**Kick-off: tracked rescue robot with flippers**

Our university rescue group searches collapsed buildings before people may enter. We need a remotely driven tracked robot with flippers that finds casualties, maps its route and handles what it meets. We build two a year in our own machine shop, with one machinist and student assemblers. At that number there will be no moulds or press tools.

**Getting there**
- Pass an opening 600 mm wide and 550 mm high.
- Climb and descend stairs of 40° with 200 mm risers, carrying nothing.
- Turn round on a landing 1.1 m square.
- Drive at 0.5 m/s on level floor.
- Weigh no more than 70 kg, so that four people can carry it in.

**Working there**
- Lift 5 kg at full reach on level ground.
- Grip objects up to 80 mm thick, and work 1.5 m above the floor.
- Turn door levers and small valves that need 3 N m.
- Let the operator watch an object from beside it while handling it.
- Detect people by sight, warmth and breath, and let the operator talk with them.
- Measure the surroundings for a map, out to 25 m.

**Supply and control**
- 24 V on board, for 45 minutes at an average of 200 W. Batteries must change without tools.
- Join our operator desk's 5 GHz network. Our 72 MHz handset is the backup.
- A latching stop button on the robot cuts all drive power. The robot must then stay put on the stairs, and nothing it has lifted may come down.

**Surroundings and upkeep**
- Dry rubble, brick dust and constant shaking. It won't work in rain or standing water.
- Local damage to a track must be repairable overnight with hand tools.

**Design reasoning**

**Stairs set the length, the landing takes it back**

A 40° stair with 200 mm risers has its nosings 311 mm apart. I put the axles 482.6 mm apart. On those tracks alone, the rearmost nosing can lie 70 mm ahead of the robot's middle, and it falls backwards. With flippers of 266.7 mm laid flat at both ends, the outer axles are 1,016 mm apart, and a nosing always lies at least 197 mm behind the middle. With the centre of gravity about 150 mm up, which is an estimate, the weight shifts back by 150 × tan 40° = 126 mm. That holds.

On the landing the flippers stand upright. The folded jaws then reach furthest. Wide open, they end 486 mm from the tracks' middle, so the robot turns in a 0.97 m circle. They swing 52 mm forward as they close, which makes it 1.07 m.

Four separate flipper drives would suit crooked rubble better. Motor and worm wheel alone weigh 1.5 kg per drive, so two more would add at least 3 kg. I key each pair to one cross shaft. Front and rear flippers share a plane, so they can't both fold inward at once.

**One hub for three chains**

I budget 80 kg, and size the drives for that. On the stair the tracks pull 80 × 9.81 × sin 40° = 504 N. At the chain's pitch radius of 60.7 mm that is 15.3 N m per side, or about 17 with a tenth for friction. A 300 W motor at 4,900 rpm gives 0.585 N m. Through 35:1 at 72% and 39 to 57 teeth at 97%, that makes 20.9 N m; I rate it at 19. When a nosing bears under the front arc, the lever grows to 96 mm and the need to 27 N m, which the 55 N m peak covers. Skidding round on the main tracks takes about 15 N m per side at a friction of 0.7.

Separate motors for the flippers' tracks would mean four more drives. Instead, a hollow hub runs on the flipper shaft and carries two main sprockets and the flipper's sprocket. The motors are 232 mm long and the hull is 148 mm wide, so each motor's tail passes through the far wall into the other track. Two in line would need 464 mm, with only 338 mm between the side covers. So one sits at each end.

A moulded rubber track needs a mould. I use ANSI 40 chain with standard tabs, and rivet a sawn aluminium channel to every second link. Garden hose and ribbed rubber, glued on, make the cleat. There are 250 cleats, and each can be replaced alone. The price is mass: the chains alone weigh 6.5 kg.

The gears fix the main axles, so those can't move to tension the chain. Two pinned rails lift the upper run instead, by up to 36 mm, and take up about 14 mm of chain. That is less than the 25.4 mm of a link pair, so a chain is replaced at about 1% stretch. The flipper's tip axle slides on jack screws.

**Torque across a crowded hull**

Lifting the robot on its flippers puts half its weight on each pair: 40 × 9.81 × 0.267 = 105 N m. The shaft runs right through the hull, so the motor must lie across it. A 4:1 bevel pair would ask about 29 N m of the gearhead. A 30:1 worm at 45% asks 8 N m, so a 42 mm gearmotor will do, and the joint is rated at 110 N m. That leaves little if the mass grows, but the 190 N m peak covers a short lift. A 5° lead doesn't lock surely in grease, so the motor has a brake.

The shaft is 25 mm, in 42CrMo4. Its weakest section is at the wheel, where two key seats leave 17 mm. Counted as a 17 mm round bar, it sees 197 MPa in shear if one flipper takes the whole 190 N m peak. The single key at that end would press 253 MPa into its hub, too close to yield for 6061, so the flipper boss is C45.

The same worm case serves both flipper shafts, the shoulder and the elbow. Throated bronze wheels are bought; we turn the worms, harden their threads and grind their journals.

**An arm that folds over the hull**

The shoulder is 328 mm above the floor. Reaching 1.5 m with open jaws and a fixed forearm would push the folded jaws about 87 mm further forward, and the turning circle would grow to 1.15 m even with them open. A longer upper arm would run into the mast. So the forearm telescopes by 300 mm. Stretched, the grip is 1.38 m from the shoulder with the jaws open, and 1.43 m with them nearly shut.

Five kilograms there take up to 5 × 9.81 × 1.43 = 70 N m. The arm itself, roughly 11 kg at 0.6 m, adds 65. The shoulder is rated at 155 N m, with a 91:1 gearhead. The elbow needs about 78 of its 110. The shoulder and elbow motors lie tail to tail inside the upper arm's tube: 2 × 134 mm in 272 mm. The controller opens the elbow together with the shoulder. If the forearm stayed folded, its tubes would scrape the turret's cheeks by 1 mm, and with the shoulder at 90° the head would stand in the hull. With the arm folded, the controller also stops the gripper at 50° below level, as the open jaws meet the arm's base at about 60°.

One wrist with camera and gripper together would be lighter, but the camera would only look along the jaws. I use two parallel forearm tubes, each with its own slide and wrist, one for the sensor head and one for the gripper. At full stroke, bush and guide ring are 107 mm apart between centres. The load hangs up to 610 mm ahead of the bush, and I estimate up to 160 N of drag against the slide's 175 N. Both tubes see about 45 MPa at their key slots, low against the 240 MPa or so at which 6061-T6 yields.

A worm closes two parallel linkages. Its 9 N m, shared by two jaws on 52 mm links, gives about 85 N at each. Turned on their side, rubber pads with a friction of 0.5 hold 85 N against the load's 49 N.

**Making, wiring and building two a year**

Hull sides are milled from 12 mm plate, which leaves depth for 9 mm bearings and for tapped edges. They are pocketed to 5 mm between the axles. Skins are laser-cut. Gear cases, battery holders and the head's shell are sintered in PA12, as their hollow shapes need no tool that way. All 16 sprockets are one part.

Motors, bearings, chains, cameras and network units are bought. The eight circuit boards are ours. Fourteen absolute encoders share one bus, so no joint has to find its zero. Arm cables run outside, in a free loop at the waist and in energy chains at the slides, where they can be replaced.

Assembly starts with one hull side. Both axles follow with their worm drives, then the other side. Each bulkhead floats on its screws until its shaft turns freely, and is then dowelled. Floor, hubs, tracks, flippers, deck and arm follow. Each battery sits inside a main track, behind a hatch with two thumb screws.

**Where it stands against the brief**

- **Opening:** met, at 532 mm wide and about 490 mm high.
- **Stairs:** torque is met; grip and balance are to be tested. The waist would need 135 × sin 40° = 87 N m there with the arm stretched and loaded, above its rated 72, so the arm stays folded.
- **Landing:** met with the flippers upright, at 0.97 m with the jaws wide open. Closed, they leave under 30 mm at 1.07 m, so they stay open there.
- **Speed:** met, at 0.60 m/s on 24 V and 0.56 m/s on the packs' nominal 22.2 V.
- **Mass:** missed. The specification keeps the 70 kg target, but my budget is about 80 kg, or 20 kg per carrier. I know no cheap way to shed 10 kg. May the arm unplug and travel as a separate load, leaving 80 − 11 = 69 kg for the four carriers? Its looms would need plugs and the turret dowels that draw out. Both masses are estimates, so the 1 kg in hand has to be checked on the scales.
- **Lifting 5 kg:** met by the drives' ratings. With the flippers level or raised it doesn't tip over the side, as their tracks bear 265 mm out: load and arm pull with about 10 kg m against 69 × 0.265 = 18 from the rest. Straight ahead with the flippers raised is closer: 5 × 1.37 + 11 × 0.54 = 13 against 69 × 0.241 = 17, if the rest balances at mid-length, which has to be checked by weighing both ends. Slide drag is to be tested.
- **Working height and grip:** met, at 1.71 m and 92 mm.
- **Levers and valves:** missed. The roll gives 17 N m, but 3 N m across 30 mm pads pushes with 100 N, above the 85 N grip, and relies on friction in the jaws' worm. Jaw tips and pads must become 50 mm wide, which cuts the push to 3 / 0.05 = 60 N. Whether the wider tips clear the head, the hull and the arm's base in every pose has to be worked out. A handle must then span at least 3 / 85 = 0.035 m of the pads; round valve wheels, held by friction alone, are to be tried. At peak roll torque the slide's key may jam the slide, so the controller must limit the roll motor's current while the slide moves.
- **Watching the work:** only partly met. With the gripper out and the head drawn in, the camera looks forward from about 100 mm to the side of the pads and over 300 mm behind them. A view square from the side is missed, as the head can't come out and roll beside the gripper. A wrist rolls only with its own slide out and the other drawn in, as the two otherwise lie side by side. A second small camera must ride on the gripper itself, out to the side and aimed across the pads, so that it rolls and pitches with them. How it folds inside the turning circle and gets a video channel has to be worked out.
- **Finding and talking to people:** video, thermal camera, CO2 sensor, microphone and speaker are fitted; detection is to be tested.
- **Mapping:** range met by the scanner's 30 m rating. The rod antenna stands in the scan plane and shades about 25°, unless the scanner's blind sector is turned toward it.
- **Run time:** 2 × 4.5 Ah × 22.2 V = 200 Wh against 150 Wh needed. Met on paper; the average draw is to be tested. The 24 V on board is met as a nominal class: the 6S packs give 25.2 V when full.
- **Battery change:** met, without tools.
- **Radio:** both links are fitted; range in rubble is to be tested.
- **Stop:** the button latches, drive power is cut, and the brakes hold 51 N m at each track's sprockets, where the stair asks at most 504 × 0.096 / 2 = 24. Flippers, waist, shoulder and elbow are braked too. Holding the load is missed at the wrists: roll and pitch have no brakes, and a loaded tool sinks slowly. Slides and jaws have none either, and rely on friction in their lead screws and worm; whether that holds under shaking is to be tested. The gripper's roll, pitch, slide and jaw motors must get spring-applied brakes; the head lifts nothing and needs none. Their room, wiring and weight on the arm have to be worked out, as the slide has only 175 − 160 = 15 N left for the drag that they and the second camera add.
- **Dust and shaking:** missed at the wrists' spur gears, at the jaws' worm and in the rear wiring bay, which are open; the rest is to be tested. The track gears and the large worm drives are enclosed and screws in metal have thread lock, but the arm's bearings have only their own seals. Gears and worm can catch fingers, and loose wire can short the bay, so all of them need covers. How these fit has to be worked out: a wrist's gear has only 2 mm before its yoke, the jaws' links run 0.3 mm beside the gripper's plates, and the bay's cables rise to about 212 mm, under an elbow that folds down to 217 mm.
- **Track repair:** drill out two rivets, fit a new cleat and let the glue set. The overnight time is to be tested.
- **Two a year without moulds or press tools:** met.

The belly clears the floor by only 36 mm, so rubble between the tracks can ground it; the flippers then have to lift it off.

The model that follows has no second camera on the gripper, no brakes on the gripper's motors, no 50 mm pads, no covers over the wrists' gears, the jaws' worm and the wiring bay, and no arm that unplugs. Its list of joints also frees the elbow only with the shoulder at 90°, lets the gripper pitch 90° down with the arm folded, and lets a wrist roll with both slides out. The controller must copy none of these. I hold its release until the first four are in it and that list is put right, and until the mass is settled.

design.py (build123d, millimetres) builds the pieces and their assembly, and ends with product, the parts list, where each made piece names the folder of its shop programs. Its other words: bodies: what moves as one, the first standing still; joins: how the copies of a body hold; joints: a tree, each at 0 in the pose drawn; stops: copies that meet at the end of a range; loops: pins that close a linkage; couples: gears, screws, belts and cables; cables: drawn only; order: each copy with the way it comes from, and how far; show: about six seconds of the product at work; yearly: how many are made in a year; spec: the ratings, loads, sizes and flows of such a product; drives: what moves each axis; tools: tool points with their payload; tolerances: datums, sizes and fits that matter, by piece. Part 1 of 5:

FILE: design.py
"""Tracked rescue robot: two main tracks, four flippers, and a folding arm with twin sliding forearms for sensor head and gripper."""

import functools
from contextlib import contextmanager
from math import acos, asin, atan2, cos, degrees, hypot, pi, radians, sin, tan

from build123d import *


# ---- Tracks. x runs across to the robot's left, y toward its tail; the origin lies under the front axle.
CHAIN_PITCH, ROLLER_D, CHAIN_INSIDE, CHAIN_OUTSIDE, LINK_D = 12.7, 7.92, 7.95, 14, 11.6  # ANSI 40 roller chain
TAB_TOP, TAB_T, TAB_REACH, TAB_W, RIVET_X, RIVET_HOLE = 8, 1.5, 17.5, 9.5, 12.7, 3.6  # its A1 and K1 attachments
SPROCKET_TEETH, SPROCKET_T, SPROCKET_TIP_R, SPROCKET_BORE, SPROCKET_PCD, SPROCKET_SLOT_R = 30, 6, 63.8, 60, 72, 46.5
PITCH_R = CHAIN_PITCH / 2 / sin(pi / SPROCKET_TEETH)
MAIN_LINKS, FLIPPER_LINKS = 38, 21  # in each straight run
WHEELBASE, FLIPPER_LENGTH = MAIN_LINKS * CHAIN_PITCH, FLIPPER_LINKS * CHAIN_PITCH
CARRIER_W, CARRIER_H, CARRIER_T = 25, 8, 1.5
HOSE_W, HOSE_H, HOSE_T, TREAD_T, RIB_H, TREAD_INSET = 18, 23, 2.5, 2, 1, 1.5
MAIN_CARRIER, MAIN_CLEAT, FLIPPER_CLEAT = (76, 180), (88, 180), 76
INNER_CHAIN_X, OUTER_CHAIN_X, FLIPPER_X = 86, 157, 227  # 11.5 stay free on each side of a chain's middle: its joining link reaches 10, and it floats by 1
AXLE_Z = PITCH_R + TAB_TOP + CARRIER_T + HOSE_H + TREAD_T + RIB_H
FRONT_FLIPPER_ANGLE, REAR_FLIPPER_ANGLE = 138, 54  # from +y

# ---- Hull, with heights from the axles
HULL_IN, HULL_OUT, HULL_H, SKIN_T, HULL_END = 62, 74, 56, 4, 35
DECK = HULL_H + SKIN_T
NOSE_DEPTH, NOSE_BEVEL = 23, 20
MIDDLE = WHEELBASE / 2
EDGE_X = (HULL_IN + HULL_OUT) / 2
FOOT_Y, COVER_SCREW_Y = (-18, 82), (125, 200, WHEELBASE - 200, WHEELBASE - 160)
SIDE_COVER_X, SIDE_COVER_T, SIDE_SCREW_PITCH, SIDE_SCREW_Z = 169, 3, 61, 45
COVER_Y, COVER_X, COVER_TOP, COVER_T = (102, 335), 62.5, 125, 1.5
SINK_Y, SINK_X, SINK_BASE, SINK_H, FIN_T, FINS = (190, 332), 59, 5, 11, 3, 15
TRAY_Z, TRAY_T, TRAY_Y = -17, 3, (128, 354)
BATTERY, BATTERY_SOCKET_AT, XT60 = (46, 140, 48), (124, MIDDLE + 83, 6), (8.2, 15.8, 16)
HATCH, HATCH_T, HATCH_WINDOW, HATCH_SCREW_Y = (210, 58), 2, (182, 51), 98
WALL_POCKET, WALL_POCKET_Y, DRAIN_D, DRAIN_AT = 7, 150, 6, (40, 20)

# ---- Take-up of the main tracks: two rails lift the upper run, by 36 at most, which takes up 14
GUIDE_FOOT, GUIDE_TOP, GUIDE_L_HALF, STRIP_T = 38, PITCH_R - ROLLER_D / 2 - 0.2, 166, 8.8
RAIL_HALF, RAIL_LEG_Y, RAIL_LEG_W, RAIL_HOLES, RAIL_HOLE_PITCH = 172, 99, 16, 5, 9
TENSION_PIN_D, TENSION_PIN_Z, TENSION_PIN_SEAT = 6, 20, 8

# ---- Axles and track drive
SHAFT_D, RELIEF_D, KEY_W, KEY_H, KEY_L, KEY_DEPTH, KEY_TOP = 25, 24.6, 8, 7, 20, 4, 15.8  # DIN 6885 keys
BEARING_D, BEARING_W, PRESS = 42, 9, 0.01  # 6905; a seat is that much under its bearing
HUB_X, DRUM_X, FLANGE_D, NECK_D, NECK_X = (77, 236), (114, OUTER_CHAIN_X - SPROCKET_T / 2), 84, 50, 192.5
SPUR_MODULE, SPUR_PINION, SPUR_GEAR, SPUR_X = 2, 39, 57, (100, DRUM_X[0])
SPUR_CENTRES, TRACK_MOTOR_X, TRACK_MOTOR_Z = SPUR_MODULE * (SPUR_PINION + SPUR_GEAR) / 2, 68, -2
TRACK_MOTOR_Y = (SPUR_CENTRES**2 - TRACK_MOTOR_Z**2) ** 0.5
TRACK_MOTOR_D, TRACK_MOTOR_L, TRACK_MOTOR_PCD, TRACK_SHAFT_X = 62, 232, 48, (76, 106)
GUARD_GAP, GUARD_T, GUARD_WALL = 0.7, 1.8, 2
DRUM_D, HUB_FLANGE_T, HUB_BORE = 50, 9, 38
CAP_D, CAP_T = 40, 5

# ---- Flippers
PLATE_R, PLATE_T, BAR_W, BAR_T = 52, 6, 56, 10
PLATE_IN, PLATE_OUT = FLIPPER_X - BAR_W / 2, FLIPPER_X + BAR_W / 2  # the plates' faces toward the chain
SHAFT_END = PLATE_OUT + PLATE_T
EDGE_BAR, EDGE_BAR_Z, EDGE_BAR_SCREWS = (76, 190), 42, (86, 133, 180)
MID_BAR, MID_BAR_SCREWS = (86, 200), (98, 133, 168)
WINDOW_W, TENSION_TRAVEL, BLOCK_TAIL, BLOCK_T = 30, 3, 34, 6
BOSS_PCD, SLEEVE_PCD, IDLER_X, IDLER_AXLE_D = 50, 20, (214, 240), 11.99

# ---- Worm drives of flippers, waist, shoulder and elbow
WORM_MODULE, WORM_LEAD_ANGLE, WHEEL_TEETH, WAIST_TEETH, WHEEL_W, WORM_CENTRES = 2.5, 5, 30, 20, 20, 52
WORM_STEP, WORM_BACKLASH = WORM_MODULE / cos(radians(WORM_LEAD_ANGLE)), 0.25  # the step is the wheel's transverse module
WORM_PD = 2 * WORM_CENTRES - WHEEL_TEETH * WORM_STEP
WAIST_CENTRES = (WORM_PD + WAIST_TEETH * WORM_STEP) / 2
CASE_R, CASE_X, CASE_FRONT, CASE_TOP, CASE_POCKET_D = 48, 22, -34.5, 77, 82
LID_T, MOTOR_PLATE_T, JOINT_MOTOR_D, JOINT_MOTOR_L, SHIM_T = 2.5, 8, 42, 134, 0.3

# ---- Arm
WAIST_Y, BASE_X, BASE_Y, BASE_TOP, FOOT_T, WAIST_WORM_Z = 40, 63.5, (-35, 96), 134, 8, 100
RING_T, RING_PCD, ROLLER_BEARING = 6, 100, (50, 80, 13)
TURRET_Z, TURRET_D, TURRET_T, CHEEK_IN, CHEEK_T = 141, 84, 11, 23, KEY_L
SHOULDER_Y, SHOULDER_Z = 60, 328
UPPER_LENGTH, UPPER_SLOPE, UPPER_D, UPPER_WALL, UPPER_END_D, SOCKET_D, SOCKET_L = 384, 6, 63.5, 4, 63, 71, 48
ELBOW_Y = SHOULDER_Y + UPPER_LENGTH * cos(radians(UPPER_SLOPE)) + 2 * WORM_CENTRES * sin(radians(UPPER_SLOPE))
ELBOW_Z = SHOULDER_Z + UPPER_LENGTH * sin(radians(UPPER_SLOPE)) - 2 * WORM_CENTRES * cos(radians(UPPER_SLOPE))
FOREARM_Z, TUBE_X, TUBE_Y, TUBE_D, SLIDE_D, TUBE_WALL = 368, 42, (25, 470), 36, 28, 2
SADDLE_Y, SADDLE_X, SADDLE_H, BRIDGE_H, CLAMP_GAP = (355, 400), 68, 28, 22.5, 0.4
ELBOW_CHEEK_IN, ELBOW_WEB_T = TUBE_X - CHEEK_T / 2, 12
BRACKET_Y, BRACKET_T, CONDUIT_X, CONDUIT_D, CONDUIT_WALL, CONDUIT_Y = (110, 340), 12, 84, 20, 1.5, (104, 356)
STROKE, SLIDE_END, BUSH_Y, GUIDE_Y, GUIDE_GROOVE_D = 300, 455, (23, 43), (428, 453), 27
SLIDE_KEY_Y, SLIDE_KEY_L, NUT_CARRIER_Y, NUT_D, NUT_L, SLIDE_MOTOR_Y, PLUG_Y = 359, 28, (343, 375), 14, 20, 377, (461, 473)
HEAD_MOUNT_Y, GRIPPER_MOUNT_Y = -47, 8
CHAIN_X, CHAIN_W, CHAIN_H, CHAIN_FLOOR, CHAIN_POST, CHAIN_BEND_Y = 11, 18, 10, -6, 32, 312

# ---- Wrists, head and gripper
MOUNT_T, ROLL_MOTOR_ANGLE, ROLL_GEAR_Y = 10, 22.5, (-20, -12)
ROLL_TEETH = {"head": (48, 32), "gripper": (64, 16)}  # gear and pinion of module 1
ROLL_CENTRES = sum(ROLL_TEETH["head"]) / 2
YOKE_Y, YOKE_WALL, YOKE_X, YOKE_H, PITCH_Y = -22, 6, (-39, -31, 45, 57), 23, -54
PITCH_MOTOR_D, PITCH_MOTOR_X, CARRIER_FACE = 36, 38, -25
HEAD_X, HEAD_Y, HEAD_Z, HEAD_WALL = 39, (-103, -37), (-38, 25), 3
LENS_AT, THERMAL_AT, GAS_AT = (14, -9), (-27, -21), (-8, -30)
JAW_TEETH, JAW_CENTRES, JAW_WHEEL_Y, JAW_IDLER, LINK_L, LINK_T = 30, 21, -91, (-126, 6), 52, 3
GRIP_BLOCK_X, GRIP_PLATE_T, JAW_TIP, JAW_OPEN, PAD_T, JAW_SWING = 13, 3, -195, 46, 2, 83
JAW_STOP = (-82.4, 41)  # the pin that the drive links meet when the jaws are wide open
JAW_X = GRIP_BLOCK_X + GRIP_PLATE_T
LINK_X = JAW_X + 0.3

# ---- Mast, with heights from the axles
MAST_Y, SHELF_Z, SHELF_T, SHELF_X, AERIAL_X, MAST_TOP, MAST_D = 522, 116, 12, 62, 46, 318, 20
PANEL_Y, PANEL_T, PANEL_HOLE = 515, 2, 22.3
STOP_AT, STOP_TONGUE_R, STOP_SEAT_T, ISOLATOR_AT = (-14, 565), 21, 6, (33, 97)

# ---- Holes for cables: place and diameter
HULL_WAY, BULKHEAD_WAY, COVER_WAY, BASE_WAY, GRIPPER_WAY = ((357, 28), 14), ((42, 40), 18), ((42, 124), 26), ((14, 104), 12), ((0, -36), 7)
DECK_WAY, PANEL_WAY, PLUG_WAY_D = ((44, 329), 28), ((-32, 86), 10), 10

# ---- Boards
BOARD_T, BOARD_CORNER, BOARD_LIFT = 1.6, 2, 5
BRIDGE_BOARD, CONTROL_BOARD, WRIST_BOARD, BOARD_HOLE_INSET = (58, 84), (58, 90), (58, 50), 4
BRIDGE_INLET, BRIDGE_PORT, BRIDGE_PLUG_Y, BRIDGE_SENSE = (22.5, 0), (0, 0), 33.5, (-21.5, 18)
WRIST_INLET, WRIST_PORT, WRIST_BUS, WRIST_PLUG_X, WRIST_PLUG_Y = (-19.5, -11), (-5, -19.5), (-14, 20.4), (-18, -6, 6, 18), 12.5
CONTROL_INLET, CONTROL_LINK, CONTROL_BUS = (-14.75, -39), (12.5, -39), (24, -16)
CONTROL_PORTS = [(-23.5, 21), (-23.5, 0), (-9.5, -12), (23.5, 21), (10.2, 34), (-10.2, 34)]

ALU, HARD_ALU, SHEET_ALU, STEEL, BRONZE = "aluminium 6061-T6", "aluminium 7075-T6", "aluminium 5052-H32", "steel C45", "phosphor bronze"
GREEN, BLACK, BLUE, BRIGHT, DARK_STEEL = "#14562a anodised aluminium", "#1c1c1f anodised aluminium", "#3558b0 anodised aluminium", "aluminium", "blackened steel"

# ======================================================================== Features

PIECES, MAKERS, FEATURES, building = {}, {}, {}, []
COARSE = {2: 0.4, 2.5: 0.45, 3: 0.5, 4: 0.7, 5: 0.8, 6: 1, 8: 1.25}
CLEARANCE = {2: 2.4, 2.5: 2.9, 3: 3.4, 4: 4.5, 5: 5.5, 6: 6.6, 8: 9}
CAP_HEAD = {2: 3.8, 2.5: 4.5, 3: 5.5, 4: 7, 5: 8.5, 6: 10, 8: 13}
PX, NX, PY, NY, PZ, NZ = (1, 0, 0), (-1, 0, 0), (0, 1, 0), (0, -1, 0), (0, 0, 1), (0, 0, -1)
SUB, BOTH, LEAD_IN = Mode.SUBTRACT, (1, -1), 0.4


def piece(name, **facts):
    """Enters a piece in the parts list. Its holes, and its shape before they are drilled, are kept in FEATURES."""

    def enter(make):
        @functools.cache
        def once():
            building.append(FEATURES.setdefault(name, {"holes": []}))
            shape = make()
            building.pop().setdefault("blank", shape)
            return shape

        once.name = name
        PIECES[name], MAKERS[name] = facts, once
        return once

    return enter


def made(name, material, finish, **more):
    return piece(name, folder=name.lower().replace(" ", "_"), material=material, finish=finish, **more)


def bought(name, sold_as, finish, grams=None, **more):
    return piece(name, bought=sold_as, finish=finish, **({"grams": grams} if grams else {}), **more)


def at(point, way=PZ, toward=None):
    """A frame at a point, with its z along way and its x along toward."""
    return Location(Plane(origin=point, z_dir=way, x_dir=toward))


def spots(way, points):
    """Places for screws or holes; way points out of the face."""
    return [at(p, way) for p in points]


def moved(places, by=0, flip=False):
    return [p * Pos(0, 0, by) * Rot(180 * flip, 0, 0) for p in places]


def polar(r, angle):
    return r * cos(radians(angle)), r * sin(radians(angle))


def circle_of(count, d, start=0):
    return [polar(d / 2, start + 360 * k / count) for k in range(count)]


def rect(u0, u1, v0, v1, r=0, mode=Mode.ADD):
    with Locations(((u0 + u1) / 2, (v0 + v1) / 2)):
        size = abs(u1 - u0), abs(v1 - v0)
        RectangleRounded(*size, r, mode=mode) if r else Rectangle(*size, mode=mode)


def discs(points, d, mode=Mode.ADD):
    with Locations(*points):
        Circle(d / 2, mode=mode)


def block(x0, x1, y0, y1, z0, z1, mode=Mode.ADD):
    with Locations(((x0 + x1) / 2, (y0 + y1) / 2, (z0 + z1) / 2)):
        Box(abs(x1 - x0), abs(y1 - y0), abs(z1 - z0), mode=mode)


def rod(point, way, d, length, mode=Mode.ADD):
    with Locations(at(point, way)):
        Cylinder(d / 2, length, align=(Align.CENTER, Align.CENTER, Align.MIN), mode=mode)


def seat(point, way, d, depth):
    """A bored seat with a lead-in, from a point on a face into the piece."""
    building[-1].setdefault("bores", []).append(dict(at=tuple(point), along=tuple(way), d=d, depth=depth))
    rod(point, way, d, depth, SUB)
    with Locations(at(point, way)):
        Cone(d / 2 + LEAD_IN, d / 2, LEAD_IN, align=(Align.CENTER, Align.CENTER, Align.MIN), mode=SUB)


def outline(*corners, mode=Mode.ADD):
    """A polygon in the open sketch; a corner (u, v, r) is rounded."""
    face = Face(Wire.make_polygon([c[:2] for c in corners]))
    for u, v, r in (c for c in corners if len(c) > 2):
        face = face.fillet_2d(r, [face.vertices().sort_by_distance((u, v, 0))[0]])
    add(face if face.normal_at().Z > 0 else -face, mode=mode)


def mirrored(half):
    """The corners of an outline whose right half is given."""
    return [*half, *((-u, *rest) for u, *rest in half[::-1])]


def belted(*circles, mode=Mode.ADD):
    """The shape that a belt takes round circles (u, v, r), given anticlockwise."""
    runs = []
    for (u, v, r), (s, t, q) in zip(circles, circles[1:] + circles[:1]):
        side = atan2(t - v, s - u) - acos((r - q) / hypot(s - u, t - v))
        runs.append(((u + r * cos(side), v + r * sin(side)), (s + q * cos(side), t + q * sin(side))))
    edges = []
    for (a, b), (c, _) in zip(runs, runs[1:] + runs[:1]):
        edges += [Edge.make_line(a, b), Edge.make_tangent_arc(b, Vector(b) - Vector(a), c)]
    add(Face(Wire(edges)), mode=mode)


def steps(*rows):
    """Corners (r, z) of a turned contour, from rows (diameter, from z, to z)."""
    return [(d / 2, z) for d, z0, z1 in rows for z in (z0, z1)]


def turned(outside, inside=None, edge=0.5):
    """Revolves the section between two contours about z, with its sharp outer corners chamfered."""
    inside = inside or [(0, outside[0][1]), (0, outside[-1][1])]
    corners, section = [Vector(p) for p in outside + inside[::-1]], []
    for a, b, c in zip(corners[-1:] + corners, corners, corners[1:] + corners[:1]):
        u, v = (b - a).normalized(), (c - b).normalized()
        size = min(edge, (b - a).length / 3, (c - b).length / 3)
        section += [b - u * size, b + v * size] if u.cross(v).Z > 0.99 and b.X > 0 and size >= 0.2 else [b]
    building[-1]["section"] = [(round(p.X, 4), round(p.Y, 4)) for p in section]
    revolve(Face(Wire.make_polygon([(p.X, 0, p.Y) for p in section])), Axis.Z)


def hole(places, kind, d, depth, through=True, sink=0, bore=None, m=0):
    """Drills, reams or taps at each place. sink: a countersink's diameter; bore: (diameter, depth) of a counterbore."""
    record = building[-1]
    record.setdefault("blank", BuildPart._get_context().part)
    r, core = d / 2, (d - COARSE[m]) / 2 if kind == "tap" else d / 2
    drilled = depth + 3 * COARSE[m] if kind == "tap" and not through else depth
    mouth = [(sink / 2, 0.5), (sink / 2, 0), (r, r - sink / 2)] if sink else [(bore[0] / 2, 0.5), (bore[0] / 2, -bore[1]), (r, -bore[1])] if bore else [(r, 0.5)]
    end = [(r, -depth - 0.01), (0, -depth - 0.01)] if through else [(r, -depth), *([(core, -depth), (core, -drilled)] if core < r else []), (0, -drilled - core * tan(radians(20)))]
    tool = Solid.revolve(Face(Wire.make_polygon([(u, 0, v) for u, v in [(0, 0.5), *mouth, *end]])), 360, Axis.Z)
    with Locations(*places):
        add(tool, mode=SUB)
    for p in places:
        way = -Plane(p).z_dir
        record["holes"].append(dict(kind=kind, at=tuple(p.position), along=tuple(way), d=d, depth=depth, drilled=drilled, through=through, sink=sink, bore=bore, pitch=COARSE.get(m)))


def drilled(places, d, depth, through=True):
    hole(places, "drill", d, depth, through)


def reamed(places, d, depth):
    hole(places, "ream", d, depth)


def cleared(places, m, depth, sunk=False, counterbore=0):
    hole(places, "drill", CLEARANCE[m], depth, sink=round(2.24 * m, 2) * sunk, bore=(CAP_HEAD[m] + 0.5, counterbore) if counterbore else None)


def tapped(places, m, depth, through=False):
    hole(places, "tap", m, depth, through, m=m)


def keyway(width=KEY_W, top=KEY_TOP, side=1):
    """The keyway in a hub that stands along z; it lies toward +x, or on the other side."""
    block(0, side * top, -width / 2, width / 2, -300, 300, mode=SUB)


def key_seat(middle, length, d=SHAFT_D, width=KEY_W, depth=KEY_DEPTH, side=1):
    """A round-ended seat for a key in a shaft along z; it lies toward +x, or on the other side."""
    building[-1].setdefault("slots", []).append(dict(middle=middle, length=length, width=width, top=d / 2, floor=d / 2 - depth, side=side))
    with BuildSketch(Plane((side * (d / 2 - depth), 0, middle), x_dir=PZ, z_dir=PX)) as slot:
        SlotOverall(length, width)
    extrude(slot.sketch, depth + 1, dir=(side, 0, 0), mode=SUB)


def teeth(module, count, z0, z1, backlash, helix=0):
    """Cuts involute teeth of 20 degrees into a blank along z; a tooth stands on +x halfway up."""
    building[-1]["teeth"] = dict(module=module, teeth=count, backlash=backlash, helix=helix, z=(z0, z1))
    pitch_r, pressure = module * count / 2 / cos(radians(helix)), atan2(tan(radians(20)), cos(radians(helix)))
    base, root, tip = pitch_r * cos(pressure), pitch_r - 1.25 * module, pitch_r + module + 0.3
    involute = lambda r: tan(a := acos(min(base / r, 1))) - a
    half = lambda r: pi / 2 / count + backlash / 2 / pitch_r + involute(r) - involute(pitch_r)
    radii = [max(base, root) + (tip - max(base, root)) * f for f in (0, 0.15, 0.4, 0.7, 1)]

    def gap(z):
        turn = pi / count + (z - (z0 + z1) / 2) * tan(radians(helix)) / pitch_r
        point = lambda r, side: Vector(r * cos(turn + side * half(r)), r * sin(turn + side * half(r)), z)
        flanks = [[point(r, side) for r in radii] for side in BOTH]
        floor = [flanks[0][0], *([point(root, 1), point(root, -1)] if root < base else []), flanks[1][0]]
        return Wire([*(Edge.make_spline(f) for f in flanks), Edge.make_line(flanks[0][-1], flanks[1][-1]), *(Edge.make_line(a, b) for a, b in zip(floor, floor[1:]))])

    with PolarLocations(0, count):
        add(Solid.make_loft([gap(z0 - 0.1), gap(z1 + 0.1)], ruled=True), mode=SUB)


def worm_thread(pitch_d, module, lead, z0, z1):
    """Cuts a right-hand worm groove of 40 degrees along z; the groove crosses +x at z = 0."""
    root, tip = pitch_d / 2 - 1.2 * module, pitch_d / 2 + module + 0.3
    half = lambda r: lead / 4 + (r - pitch_d / 2) * tan(radians(20))
    building[-1]["worm"] = dict(lead=lead, root=root, tip=tip - 0.3, floor=2 * half(root), z=(z0, z1))
    groove = Face(Wire.make_polygon([(root, 0, -half(root)), (tip, 0, -half(tip)), (tip, 0, half(tip)), (root, 0, half(root))]))
    turn = Solid.sweep(groove, Wire([Edge.make_helix(lead, lead, pitch_d / 2)]), is_frenet=True)
    for k in range(int(z0 // lead) - 1, int(z1 // lead) + 2):
        add(turn.moved(Pos(0, 0, k * lead)), mode=SUB)


# ======================================================================== Standard parts



def screw(kind, m, length, locked):
    """Enters a socket screw in the parts list, and gives its name. The tracks shake everything, so screws in metal go in with thread lock."""
    name = f"{kind} screw M{m}x{length}" + ", thread lock" * locked
    standard = {"Cap": "ISO4762", "Sunk": "ISO10642", "Button": "ISO7380", "Set": "ISO4026"}[kind]

    def make():
        r, tip = m / 2, [(0.38 * m, -length), (m / 2, 0.12 * m - length)]
        head = {"Cap": [(r, 0), (CAP_HEAD[m] / 2, 0), (CAP_HEAD[m] / 2, 0.9 * m), (CAP_HEAD[m] / 2 - 0.08 * m, m)], "Sunk": [(r, -0.62 * m), (1.12 * m, 0)],
                "Button": [(r, 0), (0.95 * m, 0), (0.95 * m, 0.08 * m), (0.8 * m, 0.33 * m), (0.45 * m, 0.55 * m)], "Set": [(r, 0)]}[kind]
        top, socket = head[-1][1], {"Cap": 0.46, "Set": 0.29}.get(kind, 0.35) * m
        with BuildPart() as part:
            turned(tip + head, edge=0)
            with BuildSketch(Plane.XY.offset(top)):
                RegularPolygon(socket, 6)
            extrude(amount=-0.4 * m, mode=SUB)
        return part.part

    if name not in PIECES:
        bought(name, f"{standard} M{m}x{length}", DARK_STEEL if kind == "Set" else "stainless steel")(make)
    return name


def bearing(number, d, outside, width, grams, kind="ball bearing"):  # the balls, cage and seals between the rings are left out
    """Enters the two rings of a bearing in the parts list; they stand on z = 0."""
    split = d + 0.32 * (outside - d)
    for side, bore, rim, share in (("inner", d, split, 0.35), ("outer", split + 0.2, outside, 0.65)):

        def make(bore=bore, rim=rim):
            with BuildPart() as part:
                turned(steps((rim, 0, width)), steps((bore, 0, width)), edge=0.3)
            return part.part

        bought(f"Bearing {number} {side} ring", f"{kind} {number}, {d} x {outside} x {width}, sealed", "steel", round(grams * share, 1))(make)


def key(width, height, length, form):
    """Enters a DIN 6885 key in the parts list; it lies along z, with its back on x = 0. Form B has square ends, and bears over its whole length."""

    def make():
        with BuildPart() as part:
            with BuildSketch(Plane((0, 0, 0), x_dir=PZ, z_dir=PX)):
                SlotOverall(length, width) if form == "A" else Rectangle(length, width)
            extrude(amount=height)
        return part.part

    return bought(f"Key {width}x{height}x{length}", f"parallel key DIN 6885 {form} {width} x {height} x {length}", "steel", material=STEEL)(make).name


def plain(name, sold_as, finish, outside, inside, length, **more):
    """Enters a bought pin, ring or spacer in the parts list; it stands on z = 0."""

    def make():
        with BuildPart() as part:
            turned(steps((outside, 0, length)), steps((inside, 0, length)) if inside else None, edge=0 if inside else 0.3)
        return part.part

    return bought(name, sold_as, finish, **more)(make).name


def cable_bush(d, wall):
    """Enters a bush for a cable's hole in the parts list; its collar lies on z = 0."""

    def make():
        with BuildPart() as part:
            turned(steps((d - 0.15, -wall, 0), (d + 3, 0, 1.2)), steps((d - 1.6, -wall, 1.2)), edge=0.25)
        return part.part

    return bought(f"Cable bush {d:g}x{wall:g}", f"nylon cable grommet bush {d:g} x {wall:g}", "black plastic", material="PA6")(make).name


bearing("6905", SHAFT_D, BEARING_D, BEARING_W, 42)
bearing("6810", NECK_D, 65, 7, 52)
bearing("6001", 12, 28, 8, 22)
bearing("6901", 12, 24, 6, 11)
bearing("6801", 12, 21, 5, 6)
bearing("7201", 12, 32, 10, 36, "angular contact ball bearing")
bearing("7003", 17, 35, 10, 40, "angular contact ball bearing")
bearing("RB5013", *ROLLER_BEARING, 270, "crossed roller bearing")
SHAFT_KEY, COLLAR_KEY, PINION_KEY = key(KEY_W, KEY_H, KEY_L, "B"), key(6, 6, KEY_L, "A"), key(5, 5, KEY_L, "A")
DRIVE_PIN = plain("Drive pin", "ISO2338 4x16", "steel", 4, 0, 16)
LINK_PIN = plain("Link pin", "ISO2338 4x40", "steel", 4, 0, 40)
BOARD_SPACER = plain("Board spacer", "nylon spacer 3.2 x 6 x 5", "white plastic", 6, 3.2, BOARD_LIFT, material="PA6")
MOUNT_SLEEVE = plain("Compression sleeve", "steel spacer 6.4 x 9 x 6", "steel", 9, 6.4, 6, material=STEEL)
MOUNT_WASHER = plain("Washer M6", "ISO7089 M6", "stainless steel", 12, 6.4, 1.6)
WORM_SHIM = plain("Worm shim", "shim DIN 988 25 x 35, 0.1 to 0.5 as measured", "steel", 34.9, 25, SHIM_T, material=STEEL)
TURRET_PIN = plain("Turret dowel", "ISO2338 6x30", "steel", 6, 0, 30)
BULKHEAD_PIN = plain("Bulkhead dowel", "ISO2338 4x20", "steel", 4, 0, 20)
JAW_THRUST = "thrust ball bearing F6-14M, 6 x 14 x 5"
THRUST_SEAT = plain("Thrust bearing housing washer", JAW_THRUST, "steel", 14, 6.2, 1.5, grams=1.2)
THRUST_RACE = plain("Thrust bearing shaft washer", JAW_THRUST, "steel", 13.8, 6, 3.4, grams=2.3)  # with the balls
WIDE_WASHER = plain("Wide washer M5", "washer DIN 9021 5.3 x 15 x 1.2", "stainless steel", 15, 5.3, 1.2, material="stainless steel 304")
LINK_WASHER = plain("Wide washer M3", "washer DIN 9021 3.2 x 9 x 0.8", "stainless steel", 9, 3.2, 0.8, material="stainless steel 304")


@bought("Cleat rivet", "RIVET 3.5x3", "zinc steel", material="cold-heading steel C10C")
def make_cleat_rivet():  # as set; it is 8 long before
    grip = TAB_T + CARRIER_T
    with BuildPart() as part:
        turned([(1.4, -grip - 2.1), (3.05, -grip - 0.7), (3.05, -grip), (1.75, -grip), (1.75, 0), (3.05, 0), (3.05, 0.7), (1.4, 2.1)], edge=0)
    return part.part


@bought("Clinch nut", "CLINCH M4", "zinc steel")
def make_clinch_nut():
    with BuildPart() as part:
        turned(steps((5.4, -0.9, 0), (7.9, 0, 2)), steps((4, -0.9, 2)), edge=0)
    return part.part


@bought("Thumb screw", "flat knurled thumb screw DIN 653 M4x10 with nylon patch", "stainless steel", 6, threads=[{"male": True, "d": 4, "pitch": COARSE[4], "from": [0, 0, 0], "to": [0, 0, -10]}])
def make_thumb_screw():
    with BuildPart() as part:
        turned(steps((4, -10, 0), (16, 0, 3.5)))
    return part.part


@bought("Jack screw", "ISO4017 M5x40", "stainless steel")
def make_jack_screw():
    with BuildPart() as part:
        turned([(2, -40), (2.5, -39.5), (2.5, 0)], edge=0)
        with BuildSketch():
            RegularPolygon(4, 6, major_radius=False)
        extrude(amount=3.5)
    return part.part


@bought("Lock nut", "ISO4035 M5", "stainless steel")
def make_lock_nut():
    with BuildPart() as part:
        with BuildSketch():
            RegularPolygon(4, 6, major_radius=False)
            Circle(2.5, mode=SUB)
        extrude(amount=2.7)
    return part.part


# ======================================================================== Tracks. A loop lies in the y-z plane, with its first axle on x.


def rollers(links):
    """Centres (y, z) of a loop's rollers, from above the first axle onward."""
    half, step, length = SPROCKET_TEETH // 2, 360 / SPROCKET_TEETH, links * CHAIN_PITCH
    run = [(k * CHAIN_PITCH, PITCH_R) for k in range(links)] + [(length + u, v) for u, v in (polar(PITCH_R, 90 - k * step) for k in range(half))]
    return run + [(length - y, -z) for y, z in run]


def cleat_seats(links):
    """A frame on the tab of every second link: x across the track, z outward."""
    centres = rollers(links)
    return [Pos(0, (a[0] + b[0]) / 2, (a[1] + b[1]) / 2) * Rot(degrees(atan2(b[1] - a[1], b[0] - a[0])), 0, 0) * Pos(0, 0, TAB_TOP) for a, b in zip(centres[::2], centres[1::2])]


def chain(links, tab_sides):  # its links are drawn as one solid, without pins and without the joining link that closes it
    centres = [Vector(0, *c) for c in rollers(links)]
    pairs = list(zip(centres, centres[1:] + centres[:1]))

    def edge_of(side):
        out = lambda a, b: Vector(0, a.Z - b.Z, b.Y - a.Y).normalized() * side
        waists = [(a + b) / 2 + out(a, b) * (LINK_D / 2 - 1.4) for a, b in pairs]
        crowns = [c + (out(*p) + out(*q)).normalized() * LINK_D / 2 for c, p, q in zip(centres, pairs[-1:] + pairs, pairs)]
        return Wire([Edge.make_three_point_arc(a, b, c) for a, b, c in zip(waists[-1:] + waists, crowns, waists)])

    plates = Solid.extrude(Face(edge_of(1), [edge_of(-1)]), Vector((CHAIN_OUTSIDE - CHAIN_INSIDE) / 2, 0, 0))
    with BuildPart() as tab:
        block(CHAIN_OUTSIDE / 2 - TAB_T - 0.2, CHAIN_OUTSIDE / 2 - 0.2, -TAB_W / 2, TAB_W / 2, -5, 0)
        block(CHAIN_OUTSIDE / 2 - 1, TAB_REACH, -TAB_W / 2, TAB_W / 2, -TAB_T, 0)
        rod((RIVET_X, 0, 0), NZ, RIVET_HOLE, TAB_T, SUB)
    roller = Solid.make_cylinder(ROLLER_D / 2, CHAIN_INSIDE + 1, Plane.YZ.offset(-CHAIN_INSIDE / 2 - 0.5))
    with BuildPart() as part:
        add([plates.moved(Pos(x, 0, 0)) for x in (CHAIN_INSIDE / 2, -CHAIN_OUTSIDE / 2)] + [roller.moved(Pos(c)) for c in centres]
            + [tab.part.moved(seat * Rot(0, 0, turn)) for seat in cleat_seats(links) for turn in tab_sides])
    return part.part


@bought("Main chain", "roller chain ANSI 40, 12.7 mm pitch, 106 links, A1 tab on every second link", DARK_STEEL, 940)
def make_main_chain():
    return chain(MAIN_LINKS, (0,))


@bought("Flipper chain", "roller chain ANSI 40, 12.7 mm pitch, 72 links, K1 tabs on every second link", DARK_STEEL, 690)
def make_flipper_chain():
    return chain(FLIPPER_LINKS, (0, 180))


MAIN_RIVETS, FLIPPER_RIVETS = (INNER_CHAIN_X + RIVET_X, OUTER_CHAIN_X - RIVET_X), (-RIVET_X, RIVET_X)
FLIPPER_SPAN = (-FLIPPER_CLEAT / 2, FLIPPER_CLEAT / 2)
ARCH_Z = CARRIER_T + HOSE_H - HOSE_W / 2


def arch(radius, foot, count=8):
    """Corners of an arch about the hose's crown."""
    return [(radius, foot), *((u, ARCH_Z + v) for u, v in (polar(radius, 180 * k / count) for k in range(count + 1))), (-radius, foot)]


def hose_section():
    """The garden hose as the carrier and the tread squeeze it: outline and bore."""
    wide, narrow, floor = HOSE_W / 2, HOSE_W / 2 - HOSE_T, CARRIER_T + HOSE_T
    return [(wide - 3, CARRIER_T), *arch(wide, CARRIER_T + 3), (3 - wide, CARRIER_T)], [(narrow - 2, floor), *arch(narrow, floor + 2.5), (2 - narrow, floor)]


def tread_section(ribs=7):
    """The ribbed strip that wraps the hose; its edges are tucked into the carrier."""
    back, crown = HOSE_W / 2 + TREAD_T, []
    for k in range(ribs):
        crown += [polar(r, 180 * k / (ribs - 1) + turn) for r, turn in ((back, -9), (back + RIB_H, -4), (back + RIB_H, 4), (back, 9))]
    crown = [(u, ARCH_Z + min(v, back + RIB_H)) for u, v in crown]
    lift = ARCH_Z + back + RIB_H - max(v for _, v in crown)
    crown = [(u, v + lift * (abs(u) < 1)) for u, v in crown]
    return [(back, CARRIER_T), (back, crown[0][1]), *crown[1:-1], (-back, crown[0][1]), (-back, CARRIER_T), *arch(HOSE_W / 2, CARRIER_T)[::-1]]


def cleat_carrier(span, rivets):
    with BuildPart() as part:
        with BuildSketch(Plane.YZ.offset(span[0])):
            rect(-CARRIER_W / 2, CARRIER_W / 2, 0, CARRIER_H)
            rect(CARRIER_T - CARRIER_W / 2, CARRIER_W / 2 - CARRIER_T, CARRIER_T, CARRIER_H, mode=SUB)
        extrude(amount=span[1] - span[0])
        drilled(spots(NZ, [(x, 0, 0) for x in rivets]), RIVET_HOLE, CARRIER_T)
    return part.part


def cleat_hose(span, rivets):
    with BuildPart() as part:
        with BuildSketch(Plane.YZ.offset(span[0])):
            outline(*hose_section()[0])
            outline(*hose_section()[1], mode=SUB)
        extrude(amount=span[1] - span[0])
        drilled(spots(NZ, [(x, 0, CARRIER_T) for x in rivets]), 6.5, HOSE_T + 0.5)  # the rivets' heads stand in these holes
    return part.part


def cleat_tread(span):
    with BuildPart() as part:
        with BuildSketch(Plane.YZ.offset(span[0] + TREAD_INSET)):
            outline(*tread_section())
        extrude(amount=span[1] - span[0] - 2 * TREAD_INSET)
    return part.part


@made("Main cleat carrier", "aluminium 6063-T6", BRIGHT)
def make_main_cleat_carrier():
    return cleat_carrier(MAIN_CARRIER, MAIN_RIVETS)


@made("Main cleat hose", "TPE", "#1f55b4 plastic")
def make_main_cleat_hose():
    return cleat_hose(MAIN_CLEAT, MAIN_RIVETS)


@made("Main cleat tread", "rubber NR", "black rubber")
def make_main_cleat_tread():
    return cleat_tread(MAIN_CLEAT)


@made("Flipper cleat carrier", "aluminium 6063-T6", BRIGHT)
def make_flipper_cleat_carrier():
    return cleat_carrier(FLIPPER_SPAN, FLIPPER_RIVETS)


@made("Flipper cleat hose", "TPE", "#1f55b4 plastic")
def make_flipper_cleat_hose():
    return cleat_hose(FLIPPER_SPAN, FLIPPER_RIVETS)


@made("Flipper cleat tread", "rubber NR", "black rubber")
def make_flipper_cleat_tread():
    return cleat_tread(FLIPPER_SPAN)


def sprocket_screws(z, way=PZ, start=0):
    return spots(way, [(*p, z) for p in circle_of(6, SPROCKET_PCD, start)])


@made("Sprocket", HARD_ALU, "#b9b49c anodised aluminium")
def make_sprocket():
    """For ANSI 40 chain; a roller seat lies on +x."""
    root, step = ROLLER_D / 2 + 0.1, 360 / SPROCKET_TEETH
    with BuildPart() as part:
        with BuildSketch():
            Circle(SPROCKET_TIP_R)
            with PolarLocations(0, SPROCKET_TEETH):
                belted((PITCH_R, 0, root), (PITCH_R + 6, 0, root + 2.2), mode=SUB)
            for k in range(6):
                SlotArc(Edge.make_three_point_arc(*(polar(SPROCKET_SLOT_R, 60 * k + 30 + a) for a in (-step, 0, step))), 8, mode=SUB)
        extrude(amount=SPROCKET_T)
        seat((0, 0, SPROCKET_T), NZ, SPROCKET_BORE, SPROCKET_T)
        cleared(sprocket_screws(SPROCKET_T), 5, SPROCKET_T)
    return part.part


# ======================================================================== Axles. Turned pieces stand along z, which is the robot's x.

KEY_CLOCK = 180 / SPROCKET_TEETH  # the flipper's sprocket stands half a tooth on from the main sprockets
COLLAR_X, COLLAR_KEY_X, BOSS_KEY_X = (NECK_X + 7, FLIPPER_X + SPROCKET_T / 2), 212, 249
FLIPPER_SPROCKET_X, COLLAR_KEYWAY = FLIPPER_X - SPROCKET_T / 2, (6, NECK_D / 2 + 2.8)


def keyed_shaft(contour, end_key, end_sides):
    """Two opposite keys drive it from the bronze wheel, and keys at each end pass the torque on."""
    half = contour[-1][1]
    with BuildPart() as part:
        turned(contour)
        for s in BOTH:
            key_seat(0, KEY_L + KEY_W, side=s)
            for side in end_sides:
                key_seat(s * end_key, KEY_L + KEY_W, side=side)
        tapped([at((0, 0, half), PZ), at((0, 0, -half), NZ)], 8, 17)
    return part.part


@made("Flipper shaft", "alloy steel 42CrMo4", "steel")
def make_flipper_shaft():
    """Relieved between its seats, so that the bearings slide freely up to them."""
    ends = (CASE_X, HULL_OUT - BEARING_W - 1, HUB_X[0] + BEARING_W + 1, HUB_X[1] - BEARING_W - 1, SHAFT_END)
    half = list(zip((RELIEF_D, SHAFT_D) * 2, ends, ends[1:]))
    return keyed_shaft(steps(*((d, -b, -a) for d, a, b in half[::-1]), (SHAFT_D, -CASE_X, CASE_X), *half), BOSS_KEY_X, [1])


HUB_SLEEVE = (28, 1)


@made("Hub sleeve", ALU, BRIGHT)
def make_hub_sleeve():
    """Lies between the inner rings of a hub's bearings, so that pressing the hub on loads no ball."""
    (d, wall), a, b = HUB_SLEEVE, HUB_X[0] + BEARING_W, HUB_X[1] - BEARING_W
    with BuildPart() as part:
        turned(steps((d, a, b)), steps((d - 2 * wall, a, b)), edge=0)
    return part.part


def shaft_spacer(length):
    with BuildPart() as part:
        turned(steps((30, 0, length)), steps((SHAFT_D + 0.1, 0, length)), edge=0.3)
    return part.part


@made("Shaft spacer", ALU, BRIGHT)
def make_shaft_spacer():
    return shaft_spacer(HUB_X[0] - HULL_OUT)


@made("Pivot cap", STEEL, "#3a322c blackened steel")
def make_pivot_cap():
    with BuildPart() as part:
        turned([(CAP_D / 2, 0), (CAP_D / 2, CAP_T - 1.5), (CAP_D / 2 - 1.5, CAP_T)])
        cleared([at((0, 0, CAP_T))], 8, CAP_T, sunk=True)
    return part.part


@made("Track hub", ALU, BRIGHT)
def make_track_hub():
    a, b, c, d = *HUB_X, *DRUM_X
    with BuildPart() as part:
        turned(steps((SPROCKET_BORE - 0.04, a, c), (FLANGE_D, c, c + HUB_FLANGE_T), (DRUM_D, c + HUB_FLANGE_T, d - HUB_FLANGE_T), (FLANGE_D, d - HUB_FLANGE_T, d),
                     (SPROCKET_BORE - 0.04, d, d + SPROCKET_T + 1), (54, d + SPROCKET_T + 1, NECK_X), (NECK_D, NECK_X, b)),
               steps((BEARING_D - PRESS, a, a + BEARING_W), (HUB_BORE, a + BEARING_W, b - BEARING_W), (BEARING_D - PRESS, b - BEARING_W, b)))
        key_seat(COLLAR_KEY_X, KEY_L, NECK_D, 6, 3.5)
        tapped(sprocket_screws(c, NZ, KEY_CLOCK) + sprocket_screws(d, PZ, KEY_CLOCK), 5, HUB_FLANGE_T, through=True)
    return part.part


@made("Track gear", HARD_ALU, "#4a4a44 anodised aluminium")
def make_track_gear():
    start = INNER_CHAIN_X + SPROCKET_T / 2
    with BuildPart() as part:
        turned(steps((FLANGE_D, start, SPUR_X[0]), (SPUR_MODULE * (SPUR_GEAR + 2), *SPUR_X)), steps((SPROCKET_BORE, start, SPUR_X[1])))
        teeth(SPUR_MODULE, SPUR_GEAR, *SPUR_X, 0.15)
        cleared(sprocket_screws(SPUR_X[1]), 5, SPUR_X[1] - start)
    return part.part


@made("Sprocket spacer", ALU, BRIGHT)
def make_sprocket_spacer():
    start = INNER_CHAIN_X + SPROCKET_T / 2
    with BuildPart() as part:
        turned(steps((FLANGE_D, start, SPUR_X[1])), steps((SPROCKET_BORE + 0.1, start, SPUR_X[1])))
        cleared(sprocket_screws(SPUR_X[1]), 5, SPUR_X[1] - start)
    return part.part


PINION_KEY_X, PINION_KEYWAY, PINION_WEB_X = sum(TRACK_SHAFT_X) / 2, (5, 9.3), TRACK_SHAFT_X[1] + 0.3
TRACK_MOTOR_HOLES = circle_of(4, TRACK_MOTOR_PCD, 45)


@made("Track pinion", STEEL, DARK_STEEL)
def make_track_pinion():
    """An end screw draws its hub against the motor shaft's shoulder."""
    with BuildPart() as part:
        turned(steps((26, TRACK_SHAFT_X[0], SPUR_X[0]), (SPUR_MODULE * (SPUR_PINION + 2), *SPUR_X)), steps((14, TRACK_SHAFT_X[0], PINION_WEB_X), (62, PINION_WEB_X, SPUR_X[1])))
        teeth(SPUR_MODULE, SPUR_PINION, *SPUR_X, 0.15)
        keyway(*PINION_KEYWAY)
    return part.part


BUS_ENCODER = "multi-turn absolute RS-485 encoder"
TRACK_DRIVE = f"planetary gear motor 62 mm, 24 V 300 W brushed, 35:1, 4900 rpm, with spring-applied brake 1 N m, {BUS_ENCODER} and suppression capacitors"


@bought("Track motor case", TRACK_DRIVE, "#2a2a2c paint", 2900)
def make_track_motor_case():
    with BuildPart() as part:
        turned(steps((50, -TRACK_MOTOR_L, -198), (60, -198, -88), (TRACK_MOTOR_D, -88, 0), (37.9, 0, 4)), steps((0, -TRACK_MOTOR_L, -20), (17.2, -20, 4)))
        tapped(spots(PZ, [(*p, 0) for p in TRACK_MOTOR_HOLES]), 5, 11)
    return part.part


@bought("Track motor shaft", TRACK_DRIVE, "steel", 85)
def make_track_motor_shaft():
    shoulder, end = (x - TRACK_MOTOR_X for x in TRACK_SHAFT_X)
    with BuildPart() as part:
        turned(steps((17, -19.9, shoulder), (14, shoulder, end)), edge=0.3)
        key_seat(PINION_KEY_X - TRACK_MOTOR_X, KEY_L, 14, 5, 3)
        tapped([at((0, 0, end))], 5, 10)
    return part.part


SPACER_D, SPACER_Y = 12, MIDDLE - 3 * SIDE_SCREW_PITCH
GUARD_X = (SPUR_X[0] - GUARD_GAP, SPUR_X[1] + GUARD_GAP)  # its inner faces
GUARD_ROOMS = [((0, 0), SPUR_MODULE * (SPUR_GEAR + 3)), ((TRACK_MOTOR_Y, TRACK_MOTOR_Z), SPUR_MODULE * (SPUR_PINION + 3))]


def guard_half(plate, sleeves):
    """A plate over both gears, with two sleeves that slide onto the cover spacers; plate and sleeves are spans along x."""
    ears, r = [(SPACER_Y, s * SIDE_SCREW_Z) for s in BOTH], SPACER_D / 2 + GUARD_WALL
    with BuildSketch(Plane.YZ.offset(plate[0])) as face:
        for centre, d in GUARD_ROOMS:
            discs([centre], d + 2 * GUARD_WALL)
        belted(*((*p, r - 1) for p in ears))
        discs([(0, 0)], FLANGE_D + 2 * GUARD_GAP, SUB)
    extrude(face.sketch, plate[1] - plate[0])
    for p in ears:
        rod((sleeves[0], *p), PX, 2 * r, sleeves[1] - sleeves[0])
        rod((HULL_OUT, *p), PX, SPACER_D + 0.3, SIDE_COVER_X - HULL_OUT, SUB)


@made("Gear case", "PA12", "black plastic")
def make_gear_case():
    """Holds the spur pair's grease and keeps stones out; its collar closes against the hull round the motor's screws."""
    a, b = GUARD_X
    collar = TRACK_MOTOR_PCD - 2
    with BuildPart() as part:
        guard_half((a - GUARD_T, b), (HULL_OUT, b))
        for centre, d in GUARD_ROOMS:
            rod((a, *centre), PX, d, b - a, SUB)
        for wall, mode in ((GUARD_WALL, Mode.ADD), (0, SUB)):
            with BuildSketch(Plane.YZ.offset(HULL_OUT)), Locations(GUARD_ROOMS[1][0]):
                RectangleRounded(collar + 2 * wall, collar + 2 * wall, 6 + wall)
            extrude(amount=a - HULL_OUT, mode=mode)
    return part.part


@made("Gear case lid", "PA12", "black plastic")
def make_gear_case_lid():
    """The side cover holds it shut by its sleeves."""
    with BuildPart() as part:
        guard_half((GUARD_X[1], GUARD_X[1] + GUARD_T), (GUARD_X[1], SIDE_COVER_X))
    return part.part


# ======================================================================== Flippers: x outward, y from the pivot toward the tip

BAR_SCREWS = [(y, s * EDGE_BAR_Z) for y in EDGE_BAR_SCREWS for s in BOTH] + [(y, 0) for y in MID_BAR_SCREWS]
BLOCK_SCREWS = [(s * 13, t * 21.5) for s in BOTH for t in BOTH]
JACK_X = BAR_W / 2 - 5
COLLAR_SET_SCREW = at((*polar(FLANGE_D / 2, 210), FLIPPER_SPROCKET_X - 5), (*polar(1, 210), 0))


def flipper_plate(start, bore):
    with BuildPart() as part:
        with BuildSketch(Plane.YZ.offset(start)):
            belted((0, 0, PLATE_R), (FLIPPER_LENGTH, 0, PLATE_R))
            rect(MID_BAR[1], FLIPPER_LENGTH, -WINDOW_W / 2 - 0.1, WINDOW_W / 2 + 0.1, 3.5, SUB)
            with Locations((FLIPPER_LENGTH + TENSION_TRAVEL - 10, 0)):
                SlotCenterToCenter(20, WINDOW_W + 0.2, mode=SUB)
            with Locations(*[(FLIPPER_LENGTH + y, z) for y, z in BLOCK_SCREWS]):
                SlotCenterToCenter(2 * TENSION_TRAVEL, CLEARANCE[5], mode=SUB)
        extrude(amount=PLATE_T)
        outer = start > FLIPPER_X
        face, way = (start + PLATE_T, PX) if outer else (start, NX)
        seat((face, 0, 0), -Vector(way), bore, PLATE_T)
        cleared(spots(way, [(face, *p) for p in BAR_SCREWS + circle_of(4, BOSS_PCD, 45) * outer]), 5, PLATE_T, sunk=True)
    return part.part


@made("Flipper outer plate", ALU, GREEN)
def make_flipper_outer_plate():
    return flipper_plate(PLATE_OUT, 36)


@made("Flipper inner plate", ALU, GREEN)
def make_flipper_inner_plate():
    return flipper_plate(PLATE_IN - PLATE_T, 65 - PRESS)


def flipper_bar(span, screws, jacks):
    with BuildPart() as part:
        with BuildSketch(Plane.XY.offset(-BAR_T / 2)):
            rect(-BAR_W / 2, BAR_W / 2, *span)
            rect(-10, 10, span[0] + 14, span[1] - 22, 7, SUB)
        extrude(amount=BAR_T)
        tapped([at((s * BAR_W / 2, y, 0), (s, 0, 0)) for y in screws for s in BOTH], 5, 12)
        if jacks:
            tapped(spots(PY, [(s * JACK_X, span[1], 0) for s in BOTH]), 5, 15)
    return part.part


@made("Flipper edge bar", ALU, GREEN)
def make_flipper_edge_bar():
    return flipper_bar(EDGE_BAR, EDGE_BAR_SCREWS, False)


@made("Flipper middle bar", ALU, GREEN)
def make_flipper_middle_bar():
    return flipper_bar(MID_BAR, MID_BAR_SCREWS, True)


@made("Axle block", ALU, GREEN)
def make_axle_block():
    """Its tongue slides in the plate's window; x = 0 is the plate's face toward the chain."""
    with BuildPart() as part:
        with BuildSketch(Plane.YZ.offset(-BLOCK_T)):
            outline((20, 27, 4), (-20, 27, 4), (-20, 12, 6.5), (-BLOCK_TAIL, 9, 2), (-BLOCK_TAIL, -9, 2), (-20, -12, 6.5), (-20, -27, 4), (20, -27, 4))
        extrude(amount=BLOCK_T)
        with BuildSketch(Plane.YZ):
            Circle(WINDOW_W / 2)
            rect(-18, 0, -WINDOW_W / 2, WINDOW_W / 2)
        extrude(amount=PLATE_T)
        tapped(spots(PX, [(0, *p) for p in BLOCK_SCREWS]), 5, BLOCK_T, through=True)
        cleared([at((PLATE_T, 0, 0), PX)], 5, PLATE_T + BLOCK_T, sunk=True)
        cleared(spots(PX, [(PLATE_T, *p) for p in circle_of(4, SLEEVE_PCD)]), 3, PLATE_T + BLOCK_T, sunk=True)
    return part.part


SLEEVE_L = IDLER_X[0] - PLATE_IN - BLOCK_T - 0.15


@made("Axle sleeve", ALU, BRIGHT)
def make_axle_sleeve():
    with BuildPart() as part:
        turned(steps((27, 0, 6), (16, 6, SLEEVE_L)), steps((12, 0, SLEEVE_L)), edge=0.3)
        tapped(spots(NZ, [(*p, 0) for p in circle_of(4, SLEEVE_PCD)]), 3, 6, through=True)
    return part.part


@made("Idler axle", STEEL, "steel")
def make_idler_axle():
    half = BAR_W / 2 - BLOCK_T
    with BuildPart() as part:
        turned(steps((IDLER_AXLE_D, -half, half)))
        tapped([at((0, 0, half), PZ), at((0, 0, -half), NZ)], 5, 10)
    return part.part

@made("Idler hub", ALU, BRIGHT)
def make_idler_hub():
    a, b = IDLER_X
    with BuildPart() as part:
        turned(steps((FLANGE_D, a, FLIPPER_SPROCKET_X), (SPROCKET_BORE - 0.04, FLIPPER_SPROCKET_X, COLLAR_X[1]), (38, COLLAR_X[1], b)), steps((28 - PRESS, a, a + 8), (24, a + 8, b - 8), (28 - PRESS, b - 8, b)))
        tapped(sprocket_screws(FLIPPER_SPROCKET_X), 5, FLIPPER_SPROCKET_X - a, through=True)
    return part.part


@made("Sprocket collar", ALU, BRIGHT)
def make_sprocket_collar():
    a, b = COLLAR_X
    with BuildPart() as part:
        turned(steps((54, a, a + 1.5), (64, a + 1.5, IDLER_X[0]), (FLANGE_D, IDLER_X[0], FLIPPER_SPROCKET_X), (SPROCKET_BORE - 0.04, FLIPPER_SPROCKET_X, b)), steps((NECK_D + 0.08, a, b)))
        keyway(*COLLAR_KEYWAY)
        tapped(sprocket_screws(FLIPPER_SPROCKET_X), 5, FLIPPER_SPROCKET_X - IDLER_X[0], through=True)
        tapped([COLLAR_SET_SCREW], 5, 18, through=True)
    return part.part


@made("Flipper boss", STEEL, DARK_STEEL)
def make_flipper_boss():
    a = HUB_X[1] + 0.3
    with BuildPart() as part:
        turned(steps((30, a, 238), (42, 238, PLATE_OUT - 7), (62, PLATE_OUT - 7, PLATE_OUT), (35.96, PLATE_OUT, SHAFT_END)), steps((SHAFT_D + 0.02, a, SHAFT_END)))
        keyway()
        tapped(spots(PZ, [(*p, PLATE_OUT) for p in circle_of(4, BOSS_PCD, 45)]), 5, 7, through=True)
    return part.part


# ======================================================================== Worm drives: the wheel turns about x, the worm along y above it

LID_SCREWS = spots(PX, [(CASE_X, *polar(44.5, a)) for a in (20, 160, 215, 270, 325)])
CASE_SCREWS = [(s * 16.5, t * 20.2) for s in BOTH for t in BOTH]
JOINT_MOTOR_SCREWS = circle_of(4, 36)
WORM_BEARING_W = 10
WORM_FRONT, WORM_BACK, DRIVE_PIN_Y = -22, CASE_R - WORM_BEARING_W - SHIM_T, 44  # the inner faces of its bearings
WORM_HALF, WORM_JOURNALS, WORM_SOCKET, DRIVE_SLOT = 17, (12, 17), (10.05, 17.5), (4.1, 6.5)


def worm_bore(x, y, z, relief):
    """Room and bearing seats for a worm along y, whose middle is at that point."""
    seat((x, y + CASE_R, z), NY, 35, CASE_R - WORM_FRONT)
    seat((x, y + WORM_FRONT, z), NY, 32 - PRESS, WORM_BEARING_W)
    rod((x, y, z), NY, 22, -relief, SUB)


@made("Worm case", ALU, BLACK)
def make_worm_case():
    with BuildPart() as part:
        with BuildSketch(Plane.YZ) as side:
            Circle(CASE_R)
            outline((CASE_R, 0), (CASE_R, CASE_TOP, 2), (0, CASE_TOP, 40), (CASE_FRONT, CASE_TOP - 5, 6), (CASE_FRONT, 0))
            fillet(side.vertices().sort_by_distance((CASE_FRONT, 37, 0))[0], 10)
        extrude(amount=CASE_X, both=True)
        with BuildSketch(Plane.YZ.offset(CASE_X)):
            Circle(CASE_R + 0.2)
        extrude(amount=-LID_T, mode=SUB)
        seat((CASE_X - LID_T, 0, 0), NX, CASE_POCKET_D, CASE_X - LID_T + 11)
        seat((-11, 0, 0), NX, BEARING_D - PRESS, BEARING_W)
        rod((0, 0, 0), NX, 34, CASE_X, SUB)
        worm_bore(0, 0, WORM_CENTRES, CASE_FRONT)
        tapped(moved(LID_SCREWS, -LID_T), 3, 6.5)
        tapped(spots(PY, [(x, CASE_R, WORM_CENTRES + z) for x, z in CASE_SCREWS]), 5, 10.5)
    return part.part


@made("Worm case lid", ALU, BLACK)
def make_worm_case_lid():
    with BuildPart() as part:
        turned(steps((54, 11, 15), (CASE_POCKET_D - 0.03, 15, CASE_X - LID_T), (2 * CASE_R - 0.2, CASE_X - LID_T, CASE_X)), steps((BEARING_D - PRESS, 11, 20.2), (34, 20.2, CASE_X)))
        cleared(spots(PZ, [(p.position.Y, p.position.Z, CASE_X) for p in LID_SCREWS]), 3, LID_T, sunk=True)
    return part.part


def worm_wheel(count, below, above, hub_d):
    """A throated wheel along z: each gap is the room that the worm's thread sweeps. A tooth stands on +x."""
    pitch_r, worm_r, lead, half = count * WORM_STEP / 2, WORM_PD / 2, pi * WORM_STEP, WHEEL_W / 2
    centres, hob_r, rim = pitch_r + worm_r, worm_r + 1.2 * WORM_MODULE, round(pitch_r + WORM_MODULE + 0.4, 1)

    def flank(r, z, side):
        """How far round the thread reaches at that radius and height, while the wheel turns through the mesh."""
        span, reached = acos(min((centres - (hob_r**2 - z**2) ** 0.5) / r, 1)), []
        for turn in (span * k / 40 for k in range(-40, 41)):
            across = centres - r * cos(turn)
            thread = lead * atan2(z, across) / 2 / pi + side * (lead / 4 + WORM_BACKLASH / 2 - (hypot(across, z) - worm_r) * tan(radians(20)))
            reached.append(turn - (r * sin(turn) - thread) / pitch_r)
        return pi / count + side * max(side * a for a in reached)

    def gap(z):
        root = centres - (hob_r**2 - z**2) ** 0.5
        radii = [root + (rim + 0.3 - root) * f for f in (0, 0.06, 0.2, 0.45, 0.72, 1)]
        a, b = ([Vector(*polar(r, degrees(flank(r, z, side))), z) for r in radii] for side in BOTH)
        return Wire([Edge.make_spline(a), Edge.make_line(a[-1], b[-1]), Edge.make_spline(b[::-1]), Edge.make_line(b[0], a[0])])

    with BuildPart() as part:
        turned(steps((hub_d, -below, -half), (2 * rim, -half, half), (hub_d, half, above)), steps((SHAFT_D + 0.02, -below, above)))
        Torus(centres, worm_r - WORM_MODULE, mode=SUB)
        with PolarLocations(0, count):
            add(Solid.make_loft([gap((half + 0.1) * k / 3) for k in range(-3, 4)]), mode=SUB)
        for side in BOTH if count == WHEEL_TEETH else [1]:
            keyway(side=side)
    return part.part
